We build control cabinets and switch heaters and small motors with single-phase solid state relays. We want our own DIN rail heat sink that carries one relay.

1. Volume is 50,000 a year. Works cost should stay under €3.50, packed.
2. The relay base is 57.3 x 44.5 mm, held by two M4 screws 47.6 mm apart that reach up to 8 mm into the sink. The seat must be flat within 0.1 mm.
3. A relay loses 1.25 W per ampere. Its junction must stay below 125 °C; allow 0.35 K/W from junction to sink, paste included.
4. It must carry 15 A continuously in still cabinet air at 40 °C.
5. It must carry 60 A in the same air when the panel builder adds a fan giving up to 7 m/s.
6. It must fit the IEC 60715 hat rail, 35 x 7.5 mm, with 1 mm lips and a true width of 34.7 to 35.3 mm. The rail runs level.
7. It goes on by hand with less than 60 N. It comes off with a screwdriver and less than 30 N, without sliding its neighbours along.
8. On the rail it must take 50 N pulling straight off, and 60 N up or down the panel at the relay seat, without letting go or staying bent.
9. It must also fix to a flat panel with M4 screws, with the relay already on.
10. Room: 55 mm along the rail, 95 mm up the panel, and 55 mm from the front of the rail to the relay seat. Mass is at most 300 g.
11. It needs an M4 thread for a protective earth ring lug.

## Design

**What the relay asks for**

At 15 A the relay loses 15 × 1.25 = 18.75 W. The junction may rise 85 K above the air, so the whole path may have 85 / 18.75 = 4.5 K/W. Less the relay's 0.35, the sink may have 4.2 K/W in still air. At 60 A it loses 75 W, and the same sum leaves 0.78 K/W with the fan. The first figure asks for surface, the second for fins that conduct well to their tips.

The worst mechanical case is the 60 N at the relay seat. With the seat 50 mm in front of the rail and the lips 35 mm apart, one lip is pulled with 60 × 50 / 35 = 86 N. The 50 N straight pull puts only 25 N on each lip, so 86 N sizes the clip.

**Fins upright, rail across**

Still air has to rise between the fins, so they must stand upright, square to a level rail. At this volume and price I want an aluminium extrusion, and its length must then run upright too. Rail hooks can't be part of that section, because they run the other way. Turning the extrusion along the rail would give the hooks for nothing, but the fins would lie level and trap the air. So the sink gets a plain foot and a separate clip. Die casting would allow hooks, but 1.5° of draft on each face adds 1 mm to the root of a 19.5 mm fin, and casting alloys conduct less well.

For the section I compare a comb of fins hanging from the top plate with a central web carrying fins on both sides. In the brief's 55 mm of depth the comb's gaps would be about 42 mm deep and 5.3 wide, 8 to 1. It has more surface, but such long, thin die tongues break easily and slow the press. Side fins need gaps of about 4 to 1, so I take the web.

The body is 48 wide, 50 high and 75 long, in 6063-T6. Five fins a side stand at 7.35 mm pitch, 1.2 thick, sloping down by 22°. The slope makes them 8 % longer in the same width, and the top pair springs straight from the plate. The clear gap is about 5.3 mm; much narrower, and the warm layers on the two faces of a 75 mm channel choke each other. Ribs 0.15 high add about 6 % of surface. The fins give 0.028 m², and web, plate and foot 0.011.

In still air, gaps this narrow give a bare sink only about 6 W/m²K, so 1 / (6 × 0.039) = 4.3 K/W, which misses the 4.2. So the sink is anodised: its outline of 0.012 m² then radiates about 0.09 W/K, and with 5.4 W/m²K from the air, as it runs cooler, that makes 1 / (5.4 × 0.039 + 0.09) = 3.3 K/W. Between equally hot neighbours only the ends, 0.005 m², still radiate, about 0.035 W/K, which leaves 1 / (5.7 × 0.039 + 0.035) = 3.9 K/W. Air at 7 m/s over a 75 mm plate gives about 38 W/m²K, so 0.68 K/W, or about 0.74 with the drop along the web and fins. All three are estimates to be tested.

The web tapers from 13 mm to 9.5 as the fins take their share. At 15 A its drop is about 2 K: half the heat, 9.4 W, over 37 mm of a section 11 x 75 mm at 200 W/mK. It is also thick enough for M4 threads from both ends, which spares nuts and inserts. The plate is extruded 0.4 over height and skimmed, because an extruded face can't be trusted to 0.1 mm. Anodising comes before the skim and the tapping, so the relay seat and the threads stay bare; the earth lug's seat is faced clean afterwards, 0.2 deep, with a 16 mm cutter that runs out over the sink's end so that the lug lies flat.

**A latch in 5.2 mm**

The clip lives between the foot and the panel. The rail's lips lie against the foot and the panel is 7.5 mm behind their front. I put the clip's floor 5.2 mm under the foot, which leaves 2.3 mm to the panel.

Fixed hooks go behind the upper lip, and something must move behind the lower one. A one-piece clip with a leaf spring is the obvious rival. A leaf 50 mm long and 0.8 thick, resting on its ends and pushed in 2.8 mm at its middle, strains 6 × 0.8 × 2.8 / 50² = 0.54 %, about 1,100 MPa. That means hardened spring steel for the whole clip, and a risk of embrittlement in plating. A soft slider with a small coil spring lets both stampings be plain strip, so the price decides for it.

The frame is S355, 1.2 mm thick, nickel plated. It is a shallow channel 36 wide, parted at the rail and joined by a bridge that slides into a slot in the foot. One M4 screw pulls the bridge's embossed seat to the slot's roof. The slot's lips lie 0.2 mm from the bridge's edges and catch them under a hard pull.

The hooks are blanked in the channel's walls and reach 1.7 mm behind the lip. Two stops stand 35.5 mm from the lip's seat, so even the 34.7 rail can shift only 0.8 and stays hooked by 0.9. The frame ends 9 mm beyond the upper lip. Tilted 15° onto the rail, that corner sinks about 2.2 mm, just inside the 2.3 available.

The slider is DC01, 1 mm thick. Two catches in the plane of its walls run through slots in the frame. Their 20° wedges close on the lip and take up the rail's tolerance. A nominal rail holds the slider 0.6 to 0.9 mm off its inner stop, depending on how round the lip's edge is, and the catches then overlap the lip by 1.0 to 1.3 mm. Ramps at 60° to the slide push the slider out as the sink is pressed home. The stroke is 2.8 mm; clearing a nominal lip takes 1.9, and the widest rail 2.2.

Each catch carries 43 N. At its root, 4.2 mm from the lip's edge and 3.5 high, that is 43 × 4.2 / 2.04 = 88 MPa, more at the notch.

The spring is 304 stainless wire of 0.6 mm, 3.8 outside, with 14 working coils and a rate of about 2.5 N/mm. It is 19 long free and 14.5 fitted, so it gives 11 N at rest and 18 N at full stroke. There it is 11.7 long, still clear of about 9.6 solid. It bears on a post of the frame, which is wider than its bore.

For panels, an ear with a 5 mm hole stands out past the sink's lower end, where a driver reaches it with the relay on. A fork at the other end slides under a screw set beforehand.

**Making and assembling it**

The sink is extruded, sawn, anodised, skimmed, drilled and tapped, and faced under the earth lug. Holes are drilled 12.5 deep for 10 of thread, to give the tap room. Both clip pieces come from progressive dies, each in one thickness, with every hook and catch blanked rather than bent. The spring is coiled to order. The only catalogue part is the clip screw, ISO 7045 M4 x 8.

1. Push the spring onto the slider's pin.
2. Grease the frame's slots and floor, enter the catches at 30° and swing the tail down over the post, tucking the spring behind it.
3. Slide the bridge into the foot until the post meets the end face, which lines up the screw hole.
4. Drive the screw and try the clip on a gauge rail.

**Check against the brief**

- Cost: not costed. Extrusion, soft strip and one screw serve it; anodising adds to it. Pieces, machining, assembly and packing must be priced against the €3.50 before the dies are ordered.
- Relay seat: met for size, with a flat of 74.6 x 47.6 mm and threads 10 deep at 47.6. Flatness to be tested.
- 15 A in still air: to be tested. A bare sink would miss it, at 4.3 K/W against 4.2. Anodised, the estimate of 3.3 K/W would carry about 18 A at 40 °C, and 3.9 K/W about 16 A between equally hot neighbours. It would not carry 18 A in a 55 °C cabinet, and it needs the fins upright.
- 60 A with a fan: to be tested; it should need a little over 6 m/s along the fins. A general draught of 1 m/s is good for only about 31 A.
- Rail: met for 34.7 to 35.3 mm with 1 mm lips. The deep rail's 1.5 mm lips don't fit.
- Pressing on: to be tested. I estimate 20 to 30 N greased and about 50 N dry. Very dry guides could jam, so the grease matters.
- Release: to be tested; the spring asks for 18 N at most, before friction. The sink then swings out between its neighbours.
- 50 N and 60 N: missed as long as a tall slot can leave the clip bent; the holding itself is to be tested. The frame's bending between screw and slot lips is the weak spot, most of all at the latch end, where the slider levers on its floor; I expect nearly half a millimetre of give at 100 N, and a slot at the tall end of its tolerance may leave a slight set. The slot needs a closer height limit, worked out so that its lips catch the bridge before it yields; that may cost more care with the die. Pushing up the panel also drives the 20° wedges open, with 86 × tan 20° = 31 N against about 13 N from the spring. Friction has to hold the rest, on greased parts, so the wedge's angle and the spring must be worked out afresh before release, within the 30 N for letting go.
- Panel fixing: met, by ear and fork, for M4 pan heads without washers. The head on the ear clears the sink's end by only 0.25 mm, and the one in the fork passes close under the earth screw, which needs a low head.
- Room: met, with 48 along the rail, 84.5 up the panel over the ear, and 50 to the seat.
- Mass: met, 260 g.
- Earth: met, with an M4 thread and a bare seat for the lug, but they are under the foot, so the lug goes on before mounting.

Only friction holds the sink along the rail, so the panel builder should fit end stops.

The model below still has no closer limit on the slot, and its wedges and spring are still to be worked out afresh. Both must be settled before release: the clip's strength and its hold on the rail hang on them.

design.py (build123d, millimetres) builds the pieces and their assembly, and ends with product, the parts list, where each made piece names the folder of its shop programs. Its other words: bodies: what moves as one, the first standing still; joints: a tree, each at 0 in the pose drawn; stops: copies that meet at the end of a range; springs: their two ends; order: each copy with the way it comes from, and how far; show: about six seconds of the product at work; stands: false if it is held, hung or bolted down; mounted: what a wall, door or bench holds; carries: the load of its use; yearly: how many are made in a year; spec: the ratings, loads, sizes and flows of such a product; turn: leaves its place by turning; tools: tool points with their payload.

FILE: design.py
"""Heat sink for a single-phase solid state relay, with a sprung clip for a 35 mm DIN rail."""
from math import cos, radians, tan

from build123d import *


# Heat sink
LENGTH, WIDTH, HEIGHT = 75, 48, 50
PLATE_T, EDGE_BREAK = 4.5, 0.2
SKIM = 0.4  # milled off the extrusion to make the relay seat flat
WEB_TOP, WEB_FOOT = 13, 9.5
FOOT_H, FOOT_EDGE_H, FOOT_FLAT_W, FOOT_R = 8.2, 4, 24, 2.5
SLOT_W, SLOT_DEPTH, LIP_GAP, LIP_T = 33.5, 3.6, 31.2, 2
FINS, FIN_PITCH, FIN_SLOPE, FIN_T, LOWEST_TIP_Z = 5, 7.35, 22, 1.2, 11.3
BEAD_D, RIB_D, RIB_PITCH = 1.9, 1.5, 1
ROOT_R, CROTCH_R, EDGE_R = 0.9, 0.3, 0.4
RELAY_PITCH = 47.6  # single-phase solid state relay base, two M4
THREAD_D, THREAD_PITCH, COUNTERSINK_D = 4, 0.7, 4.6
TAP_DRILL_D, DRILL_ANGLE = THREAD_D - THREAD_PITCH, 140
THREAD_DEPTH, DRILL_DEPTH = 10, 12.5
EARTH_Y = 31.5  # M4 in the slot's roof for the earth wire's ring lug
EARTH_SEAT_D, EARTH_SEAT_DEPTH = 16, 0.2  # faced through the anodising, out over the sink's end

# Clip screw, ISO 7045 M4 x 8
SCREW_L, SCREW_HOLE_D = 8, 4.8
HEAD_D, HEAD_H, HEAD_R = 8, 3.1, 1.8
CROSS_L, CROSS_W, CROSS_DEPTH = 4.2, 1, 2  # a tapered size 2 cross recess

# DIN foot for the IEC 60715 hat rail 35 x 7.5: hooks and catches wedge its lips against the sink's foot
RAIL_W, RAIL_T, RECESS_L = 35, 1, 35.5  # the recess runs from the lip's seat in the hooks to the stops
HOOK_REACH, HOOK_ANGLE = 1.7, 30
CATCH_REACH, CATCH_H, CATCH_ANGLE = 2, 3.8, 20  # a rail holds the slider 0.6 off its stop, against the spring
RAMP_ANGLE = 60  # from the line of the slide

# Clip frame
FRAME_W, FRAME_H, WALL_H, LATCH_END_Y = 36, 5.2, 5, 35.5
FRAME_T, FRAME_BEND_R, FRAME_CORNER_R, RELIEF_W = 1.2, 1, 0.6, 1.5
EAR_W, EAR_L, EAR_R, EAR_HOLE_D, EAR_NOTCH = 10.5, 11.5, 1.5, 5, 3
EAR_X, EAR_Y = (FRAME_W - EAR_W) / 2, LATCH_END_Y + EAR_L - EAR_W / 2
POST_W, POST_H = 2.8, 10.3
HOOK_END_Y, FORK_Y = 26.5, 24  # the hook end is short, to clear the panel when the sink is tilted onto a rail
BRIDGE_W, BRIDGE_Y, RISER_W, RELIEF_Y, BOSS_D, LEAD_IN = 33, 16, 30, 20.7, 10, 1.4
SETBACK, GUIDE_H = 1.2, 4.9  # the latch's riser stands back from the rail, to guide the slider all through its stroke
SLOT_PLAY = 0.2  # between the bridge and the slot's lips, so that the clip slides in by hand
BRIDGE_Z, ROOF_Z = FRAME_H + LIP_T + SLOT_PLAY, FRAME_H + SLOT_DEPTH
BOSS_H = ROOF_Z - BRIDGE_Z - FRAME_T

# Latch slider
SLIDER_W, SLIDER_H, SLIDER_OUT = 9, 6.5, 3.5
SLIDER_T, SLIDER_BEND_R, SLIDER_CORNER_R, TAIL_R = 1, 0.5, 0.5, 2
LUG_W, LUG_GAP, LUG_OUT, LUG_H, LUG_ANGLE, LUG_NOTCH, LUG_WEB = 2.6, 2.4, 2.4, 3.4, 80, 1.5, 0.9
TRAVEL, PLAY, LIFT, FITTING_TILT = 2.8, 0.3, 0.2, 30  # stroke, side play, upward play, and the tilt at which it goes in
CATCH_L, WEDGE_L, THROAT_L, TIP_R, HEEL_R = 5.3, 1.6, 0.15, 0.3, 0.1
CHANNEL_L, TAB_Y, TAB_W, PIN_W, PIN_L = 18.5, 20.6, 4.4, 2, 11.2
SKID_Y, SKID_D = 10, 2
SLIDER_Y = -LENGTH / 2 - SLIDER_OUT
SKID_H = ROOF_Z - FRAME_T - SLIDER_H - LIFT
GUIDE_Y = RAIL_W / 2 - CATCH_REACH + CATCH_L + TRAVEL
POST_SLOT_L = FRAME_T + TRAVEL + 2 * PLAY  # longer than the stroke, so that a hard pull spares the post

# Latch spring; its bore is narrower than the post
SPRING_D, SPRING_WIRE, SPRING_COILS = 3.8, 0.6, 14
SPRING_FREE, SPRING_FITTED, SPRING_Z = 19, 14.5, 4.2


def bent_strip(points, thickness, radius):
    """Section of a strip bent along a middle line, with the given inside radius."""
    here, *corners = map(Vector, points)
    with BuildSketch() as section:
        with BuildLine(mode=Mode.PRIVATE) as middle:
            for corner, after in zip(corners, corners[1:]):
                way_in, way_out = (corner - here).normalized(), (after - corner).normalized()
                setback = (radius + thickness / 2) * tan(radians(way_in.get_angle(way_out) / 2))
                flat = Line(here, corner - way_in * setback)
                here = corner + way_out * setback
                TangentArc(flat @ 1, here, tangent=way_in)
            Line(here, corners[-1])
        for side in (Side.LEFT, Side.RIGHT):
            make_face(middle.wire().offset_2d(thickness / 2, side=side).edges())
    return section.sketch


def rounded_polygon(corners):
    """Face through corners (x, y, radius)."""
    with BuildSketch() as polygon:
        Polygon(*[(x, y) for x, y, _ in corners], align=None)
        for x, y, radius in corners:
            if radius:
                fillet(polygon.vertices().sort_by_distance((x, y))[0], radius)
    return polygon.sketch


def edges_at(part, points):
    """The edge that lies nearest to each point."""
    return [part.edges().sort_by_distance(point)[0] for point in points]


def sink_section():
    """The extruded section: plate, tapered web, slotted foot and ten ribbed fins."""
    underside = HEIGHT - PLATE_T
    tip_x = (WIDTH - BEAD_D) / 2
    fin_l = (tip_x - WEB_FOOT / 4) / cos(radians(FIN_SLOPE))
    tips = [Location((tip_x, LOWEST_TIP_Z + i * FIN_PITCH), 180 - FIN_SLOPE) for i in range(FINS)]
    with BuildSketch() as section:
        Polygon((0, SLOT_DEPTH), (SLOT_W / 2, SLOT_DEPTH), (SLOT_W / 2, LIP_T), (LIP_GAP / 2, LIP_T),
                (LIP_GAP / 2, 0), (WIDTH / 2, 0), (WIDTH / 2, FOOT_EDGE_H), (FOOT_FLAT_W / 2, FOOT_H),
                (WEB_FOOT / 2, FOOT_H), (WEB_TOP / 2, underside), (WIDTH / 2, underside),
                (WIDTH / 2, HEIGHT + SKIM), (0, HEIGHT + SKIM), align=None)
        fillet(section.vertices().filter_by_position(Axis.X, WEB_TOP, WIDTH), EDGE_R)
        fillet(section.vertices().sort_by_distance((WEB_FOOT / 2, FOOT_H))[0], FOOT_R)
        # Fins; the top one springs from the plate
        with Locations(*tips):
            Rectangle(fin_l, FIN_T, align=(Align.MIN, Align.CENTER))
        *roots, crotch = section.vertices(Select.LAST).filter_by_position(Axis.X, 0, tip_x - FIN_T).sort_by(Axis.X)
        fillet(roots, ROOT_R)
        fillet(section.vertices().sort_by_distance(crotch)[0], CROTCH_R)
        fillet(section.vertices().sort_by_distance((WEB_TOP / 2, underside))[0], ROOT_R)
        # Tip beads and ribs
        with Locations(*tips):
            Circle(BEAD_D / 2)
            with Locations(*[(RIB_D + i * RIB_PITCH, 0) for i in range(int((fin_l - RIB_D) / RIB_PITCH))]):
                Circle(RIB_D / 2)
        mirror(about=Plane.YZ)
    return section.sketch


def make_heat_sink():
    """Origin: middle of the foot's underside."""
    point = TAP_DRILL_D / 2 / tan(radians(DRILL_ANGLE / 2))
    seats = [(Plane.XY.offset(HEIGHT), [-RELAY_PITCH / 2, RELAY_PITCH / 2]), (-Plane.XY.offset(SLOT_DEPTH), [0]),
             (-Plane.XY.offset(SLOT_DEPTH + EARTH_SEAT_DEPTH), [-EARTH_Y])]
    with BuildPart() as sink:
        with BuildSketch(Plane.XZ):
            add(sink_section())
        extrude(amount=LENGTH / 2, both=True)
        # Relay seat
        split(bisect_by=Plane.XY.offset(HEIGHT), keep=Keep.BOTTOM)
        chamfer(sink.faces().sort_by(Axis.Z)[-1].edges(), EDGE_BREAK)
        # Earth lug's seat, faced from below
        with Locations((0, EARTH_Y)):
            Cylinder(EARTH_SEAT_D / 2, SLOT_DEPTH + EARTH_SEAT_DEPTH, align=(Align.CENTER, Align.CENTER, Align.MIN), mode=Mode.SUBTRACT)
        # Blind M4 holes in the web, for the relay from above, for the clip and the earth lug from below
        for seat, places in seats:
            with Locations(seat), Locations([(0, y) for y in places]):
                CounterSinkHole(THREAD_D / 2, COUNTERSINK_D / 2, THREAD_DEPTH, counter_sink_angle=90)
                Hole(TAP_DRILL_D / 2, DRILL_DEPTH)
                with Locations((0, 0, -DRILL_DEPTH - point / 2)):
                    Cone(0, TAP_DRILL_D / 2, point, mode=Mode.SUBTRACT)
    return sink.part


def frame_jaws():
    """Corners (y, z, radius) of the walls' inner ends: the stop beside the rail's lower lip, the hook behind its upper lip."""
    slope, lip, under = tan(radians(HOOK_ANGLE)), FRAME_H - RAIL_T, FRAME_T + FRAME_BEND_R
    edge, tip, r = RAIL_W / 2 - RECESS_L, RAIL_W / 2 - HOOK_REACH, FRAME_CORNER_R
    stop = [(-RELIEF_Y - SETBACK, under, 0), (edge - LEAD_IN, under, r), (edge, under + LEAD_IN, r), (edge, WALL_H, TIP_R)]
    hook = [(RELIEF_Y, under, 0), (tip, under, r), (tip, lip - HOOK_REACH * slope, r), (RAIL_W / 2 + (WALL_H - lip) / slope, WALL_H, r)]
    return stop, hook


def make_clip_frame():
    """Origin: middle of the seated rail, level with the floor's underside."""
    mid = FRAME_T / 2
    wall_x, riser_y, post_y = FRAME_W / 2 - mid, RECESS_L / 2 + mid, -LENGTH / 2 - mid
    riser = [(riser_y, BRIDGE_Z + mid), (riser_y, mid), (RELIEF_Y, mid)]
    with BuildPart() as frame:
        # Channel, parted at the rail
        with BuildSketch(Plane.XZ.offset(-HOOK_END_Y)):
            add(bent_strip([(-wall_x, WALL_H), (-wall_x, mid), (wall_x, mid), (wall_x, WALL_H)], FRAME_T, FRAME_BEND_R))
        extrude(amount=HOOK_END_Y + LATCH_END_Y)
        with Locations((0, -SETBACK / 2)):
            Box(FRAME_W, 2 * RELIEF_Y + SETBACK, 2 * FRAME_H, mode=Mode.SUBTRACT)
        # Stops and fixed hooks, in the plane of the walls
        with BuildSketch(Plane.YZ.offset(wall_x), Plane.YZ.offset(-wall_x)):
            for root, *jaw in frame_jaws():
                add(rounded_polygon([root, *jaw, (root[0], WALL_H, 0)]))
        extrude(amount=mid, both=True)
        # Bridge over the rail; the lips of the sink's slot back its edges under a hard pull
        with BuildSketch(Plane.YZ):
            add(bent_strip([(-y - SETBACK, z) for y, z in reversed(riser)] + riser, FRAME_T, FRAME_BEND_R))
        extrude(amount=RISER_W / 2, both=True)
        with BuildSketch(Location((0, -SETBACK / 2, BRIDGE_Z))):
            RectangleRounded(BRIDGE_W, 2 * BRIDGE_Y + SETBACK, FRAME_CORNER_R)
        extrude(amount=FRAME_T)
        # Embossed seat, screwed to the slot's roof
        for level, mode in ((BRIDGE_Z + FRAME_T, Mode.ADD), (BRIDGE_Z, Mode.SUBTRACT)):
            with Locations((0, 0, level + BOSS_H / 2)):
                Cone(BOSS_D / 2 + BOSS_H, BOSS_D / 2, BOSS_H, mode=mode)
        Hole(SCREW_HOLE_D / 2)
        # Panel ear, relieved at the wall's end
        with BuildSketch() as ear:
            with Locations((-FRAME_W / 2, -LATCH_END_Y)):
                Polygon((EAR_W, 0), (EAR_NOTCH, 0), (EAR_NOTCH, -RELIEF_W), (0, -RELIEF_W), (0, -EAR_L), (EAR_W, -EAR_L), align=None)
            fillet(ear.vertices().group_by(Axis.Y)[1], FRAME_CORNER_R)
            fillet(ear.vertices().group_by(Axis.Y)[0], EAR_R)
            with Locations((-EAR_X, -EAR_Y)):
                Circle(EAR_HOLE_D / 2, mode=Mode.SUBTRACT)
        extrude(amount=FRAME_T)
        # Fork, which slides under the head of the second panel screw
        with BuildSketch():
            SlotCenterPoint((0, HOOK_END_Y), (0, FORK_Y), EAR_HOLE_D)
        extrude(amount=FRAME_T, mode=Mode.SUBTRACT)
        # Two greased slots guide the catches; their ends stop the heels when the slider is pulled
        with BuildSketch():
            with Locations((0, -GUIDE_Y / 2)), GridLocations(SLIDER_W - SLIDER_T, 0, 2, 1):
                RectangleRounded(SLIDER_T + 2 * PLAY, GUIDE_Y, PLAY)
        extrude(amount=GUIDE_H, mode=Mode.SUBTRACT)
        # Post: spring seat and the slider's stop off the rail, backed by the sink's end face
        with BuildSketch(Plane.YZ):
            add(bent_strip([(-LATCH_END_Y, mid), (post_y, mid), (post_y, POST_H)], FRAME_T, FRAME_BEND_R))
        extrude(amount=POST_W / 2, both=True)
        fillet(frame.edges().filter_by(Axis.Y).group_by(Axis.Z)[-1], FRAME_CORNER_R)
        # Radii in the punched corners
        pairs = [(POST_W / 2, -LATCH_END_Y, mid), (EAR_HOLE_D / 2, HOOK_END_Y, mid)]
        pairs += [(wall_x, y, WALL_H) for y in (-LATCH_END_Y, HOOK_END_Y)]
        for y, z in ((RELIEF_Y, mid), (BRIDGE_Y, BRIDGE_Z + mid)):
            pairs += [(RISER_W / 2, y, z), (RISER_W / 2, -y - SETBACK, z)]
        corners = [(side * x, y, z) for x, y, z in pairs for side in (-1, 1)]
        corners += [(x - FRAME_W / 2, -LATCH_END_Y, mid) for x in (EAR_NOTCH, EAR_W)]
        fillet(edges_at(frame, corners), FRAME_CORNER_R)
    return frame.part


def slider_wall():
    """Corners (y, z, radius) of the slider's wall: tail, heel, ramp, wedge, throat, and the back that runs under the riser."""
    tip, step, r = -SLIDER_Y - RAIL_W / 2 + CATCH_REACH, TAB_Y - PLAY, SLIDER_CORNER_R
    heel, throat, ramp = tip - CATCH_L, tip - WEDGE_L, tip - CATCH_H / tan(radians(RAMP_ANGLE))
    catch, back, top = CATCH_H - FRAME_T, GUIDE_H - LIFT - FRAME_T, SLIDER_H - SLIDER_T - SLIDER_BEND_R - r
    return [(0, 0, TAIL_R), (heel, 0, HEEL_R), (heel, -FRAME_T, TIP_R), (ramp, -FRAME_T, TIP_R), (tip, catch, TIP_R),
            (throat, catch + WEDGE_L * tan(radians(CATCH_ANGLE)), TIP_R), (throat - THROAT_L, back, TIP_R),
            (step, back, r), (CHANNEL_L, top, r)]


def make_latch_slider():
    """Origin: outer end of the walls, at the level where they stand on the frame's floor."""
    mid = SLIDER_T / 2
    wall_x, top_z, pin_z = SLIDER_W / 2 - mid, SLIDER_H - mid, SPRING_Z - FRAME_T
    seat_y = SLIDER_OUT + SPRING_FITTED
    lug_y, lug_rise = mid - LUG_OUT, LUG_H - mid
    with BuildPart() as slider:
        # Inverted channel, trimmed to the walls' outline
        with BuildSketch(Plane.XZ):
            add(bent_strip([(-wall_x, -FRAME_T), (-wall_x, top_z), (wall_x, top_z), (wall_x, -FRAME_T)], SLIDER_T, SLIDER_BEND_R))
        extrude(amount=-LENGTH / 2)
        with BuildSketch(Plane.YZ):
            add(rounded_polygon([*slider_wall(), (CHANNEL_L, SLIDER_H, 0), (0, SLIDER_H, 0)]))
        extrude(amount=SLIDER_W, both=True, mode=Mode.INTERSECT)
        # Two release lugs on a short web, relieved at the walls' ends
        with Locations((0, -LUG_WEB / 2, top_z)):
            Box(LUG_GAP, LUG_WEB, SLIDER_T)
        with BuildSketch(Plane.YZ.offset(LUG_GAP / 2), Plane.YZ.offset(-LUG_GAP / 2 - LUG_W)):
            add(bent_strip([(0, top_z), (lug_y, top_z), (lug_y - lug_rise / tan(radians(LUG_ANGLE)), top_z + lug_rise)], SLIDER_T, SLIDER_BEND_R))
        extrude(amount=LUG_W)
        fillet(slider.edges().group_by(Axis.Z)[-2], SLIDER_CORNER_R)
        with BuildSketch():
            with Locations((0, -mid)), GridLocations(SLIDER_W, 0, 2, 1):
                SlotOverall(2 * LUG_NOTCH, SLIDER_T)
        extrude(amount=SLIDER_H, mode=Mode.SUBTRACT)
        # Tab folded back into the channel: its shoulders seat the spring and its pin guides it
        with BuildSketch(Plane.YZ):
            add(bent_strip([(CHANNEL_L, top_z), (TAB_Y - mid, top_z), (TAB_Y - mid, pin_z), (seat_y, pin_z)], SLIDER_T, SLIDER_BEND_R))
        extrude(amount=TAB_W / 2, both=True)
        with BuildSketch(Plane.XY.offset(pin_z)) as pin:
            with Locations((0, seat_y - PIN_L / 2)):
                Rectangle(PIN_W, PIN_L)
            fillet(pin.vertices().group_by(Axis.Y)[0], SLIDER_T)
        extrude(amount=mid, both=True)
        corners = [(TAB_W / 2, CHANNEL_L, top_z), (TAB_W / 2, seat_y, pin_z), (PIN_W / 2, seat_y, pin_z)]
        fillet(edges_at(slider, [(side * x, y, z) for x, y, z in corners for side in (-1, 1)]), SLIDER_CORNER_R)
        # Slot for the post
        with BuildSketch(Plane.XY.offset(SLIDER_H)):
            with Locations((0, SLIDER_OUT - FRAME_T + POST_SLOT_L / 2)):
                RectangleRounded(POST_W + 2 * PLAY, POST_SLOT_L, PLAY)
        extrude(amount=-SLIDER_T, mode=Mode.SUBTRACT)
        # Embossed skid, which runs under the sink and keeps the slider from tipping
        for level, mode in ((SLIDER_H, Mode.ADD), (SLIDER_H - SLIDER_T, Mode.SUBTRACT)):
            with Locations((0, SKID_Y, level + SKID_H / 2)):
                Cone(SKID_D / 2 + SKID_H, SKID_D / 2, SKID_H, mode=mode)
    return slider.part


def make_latch_spring():
    """Compression spring at its fitted length."""
    with BuildPart() as spring:
        with BuildSketch():
            Circle(SPRING_D / 2)
            Circle(SPRING_D / 2 - SPRING_WIRE, mode=Mode.SUBTRACT)
        extrude(amount=SPRING_FITTED)
    return spring.part


def make_clip_screw():
    """Pan head screw with a cross recess. Origin: under the head."""
    with BuildPart() as screw:
        Cylinder(HEAD_D / 2, HEAD_H, align=(Align.CENTER, Align.CENTER, Align.MIN))
        fillet(screw.edges().sort_by(Axis.Z)[-1], HEAD_R)
        with BuildSketch(Plane.XY.offset(HEAD_H)):
            Rectangle(CROSS_L, CROSS_W)
            Rectangle(CROSS_W, CROSS_L)
        extrude(amount=-CROSS_DEPTH, mode=Mode.SUBTRACT)
        Cylinder(THREAD_D / 2, SCREW_L, align=(Align.CENTER, Align.CENTER, Align.MAX))
    return screw.part


if __name__ == "__main__":
    assembly = Compound(children=[
        Location((0, 0, FRAME_H)) * make_heat_sink(),  # Heat sink-1
        Location((0, 0, 0)) * make_clip_frame(),  # Clip frame-1
        Location((0, SLIDER_Y, FRAME_T)) * make_latch_slider(),  # Latch slider-1
        Location((0, -LENGTH / 2, SPRING_Z), (-90, 0, 0)) * make_latch_spring(),  # Latch spring-1
        Location((0, 0, ROOF_Z - FRAME_T), (180, 0, 0)) * make_clip_screw(),  # Clip screw-1
    ])

product = {
    "name": "DIN rail heat sink for a solid state relay",
    "yearly": 50000,
    "pieces": {
        # Anodised before it is skimmed, tapped and faced, so that seats and threads stay bare
        "Heat sink": {"folder": "heat_sink", "material": "aluminium 6063-T6", "finish": "anodised aluminium"},
        # Cold-forming strip S355MC
        "Clip frame": {"folder": "clip_frame", "material": "structural steel S355", "finish": "nickel"},
        "Latch slider": {"folder": "latch_slider", "material": "steel DC01", "finish": "nickel"},
        "Latch spring": {"folder": "latch_spring", "material": "stainless steel 304", "finish": "stainless steel"},
        "Clip screw": {"bought": f"ISO7045 M{THREAD_D}x{SCREW_L}"},
    },
    "bodies": {"frame": ["Heat sink-1", "Clip frame-1"], "slider": ["Latch slider-1"]},
    "joints": [{"name": "latch", "type": "slide", "on": "frame", "moves": "slider",
                "at": [0, SLIDER_Y, SPRING_Z], "axis": [0, -1, 0], "range": [0, TRAVEL]}],
    "stops": [{"joint": "latch", "at": end, "between": ["Latch slider-1", "Clip frame-1"]} for end in (0, TRAVEL)],
    "springs": [{"copy": "Latch spring-1", "from": ["frame", [0, -LENGTH / 2, SPRING_Z]],
                 "to": ["slider", [0, -LENGTH / 2 + SPRING_FITTED, SPRING_Z]]}],
    "order": [
        {"put": ["Clip frame-1"]},
        {"group": "latch", "steps": [{"put": ["Latch slider-1"]}, {"put": ["Latch spring-1"], "from": [0, -1, 0], "travel": 25}]},
        # Catches first through the slots; the spring's end is tucked behind the post as the tail swings down over it
        {"put": ["@latch"], "turn": {"at": [0, -RECESS_L / 2 - SETBACK, ROOF_Z], "axis": [-1, 0, 0], "angle": FITTING_TILT},
         "path": [[0, -8, 8 * tan(radians(FITTING_TILT))], [0, 0, 15]]},
        {"put": ["Heat sink-1"], "from": [0, 1, 0], "travel": LENGTH},
        {"put": ["Clip screw-1"], "from": [0, 0, -1], "travel": 20},
    ],
    "show": [{"move": {"latch": TRAVEL}, "seconds": 2}, {"move": {"latch": 0}, "seconds": 1},
             {"move": {"latch": TRAVEL}, "seconds": 2}, {"move": {"latch": 0}, "seconds": 1}],
    "stands": False,
    "mounted": ["Clip frame-1"],  # a rail holds the frame's hooks and the slider's catches, a panel the ear and the fork
    "carries": [{"on": ["Heat sink-1"], "newtons": 50, "way": [0, 0, 1]}],
    "spec": {
        "mates": [["Clip frame-1", "DIN foot"], ["Heat sink-1", "sink SSR"]],
        "swap": {"pull": [0, 0, 1], "grip": "Heat sink-1", "release": "latch", "live": False, "tools": True},
        "size": [LATCH_END_Y + EAR_L + LENGTH / 2, WIDTH, FRAME_H + HEIGHT],
        "grams": 260,
        # The sink carries no current. Its protective earth is a ring lug on the M4 under the foot, not the clip.
        # It has no fan. In air of 40 C the largest relay's full current needs one from the fitter, blowing along the fins.
        "volts": 380, "amps": 60, "hz": 50, "watts_lost": 75, "cooling": "AF", "air_m_per_s": 6,
        "without_fan": {"amps": 18, "watts_lost": 22.5, "cooling": "AN"},
        "loads": [{"joint": "latch", "newtons": 50},
                  {"on": "Heat sink-1", "newtons": 100, "way": [0, 1, 0], "at": [0, 0, FRAME_H + HEIGHT]}],
    },
}
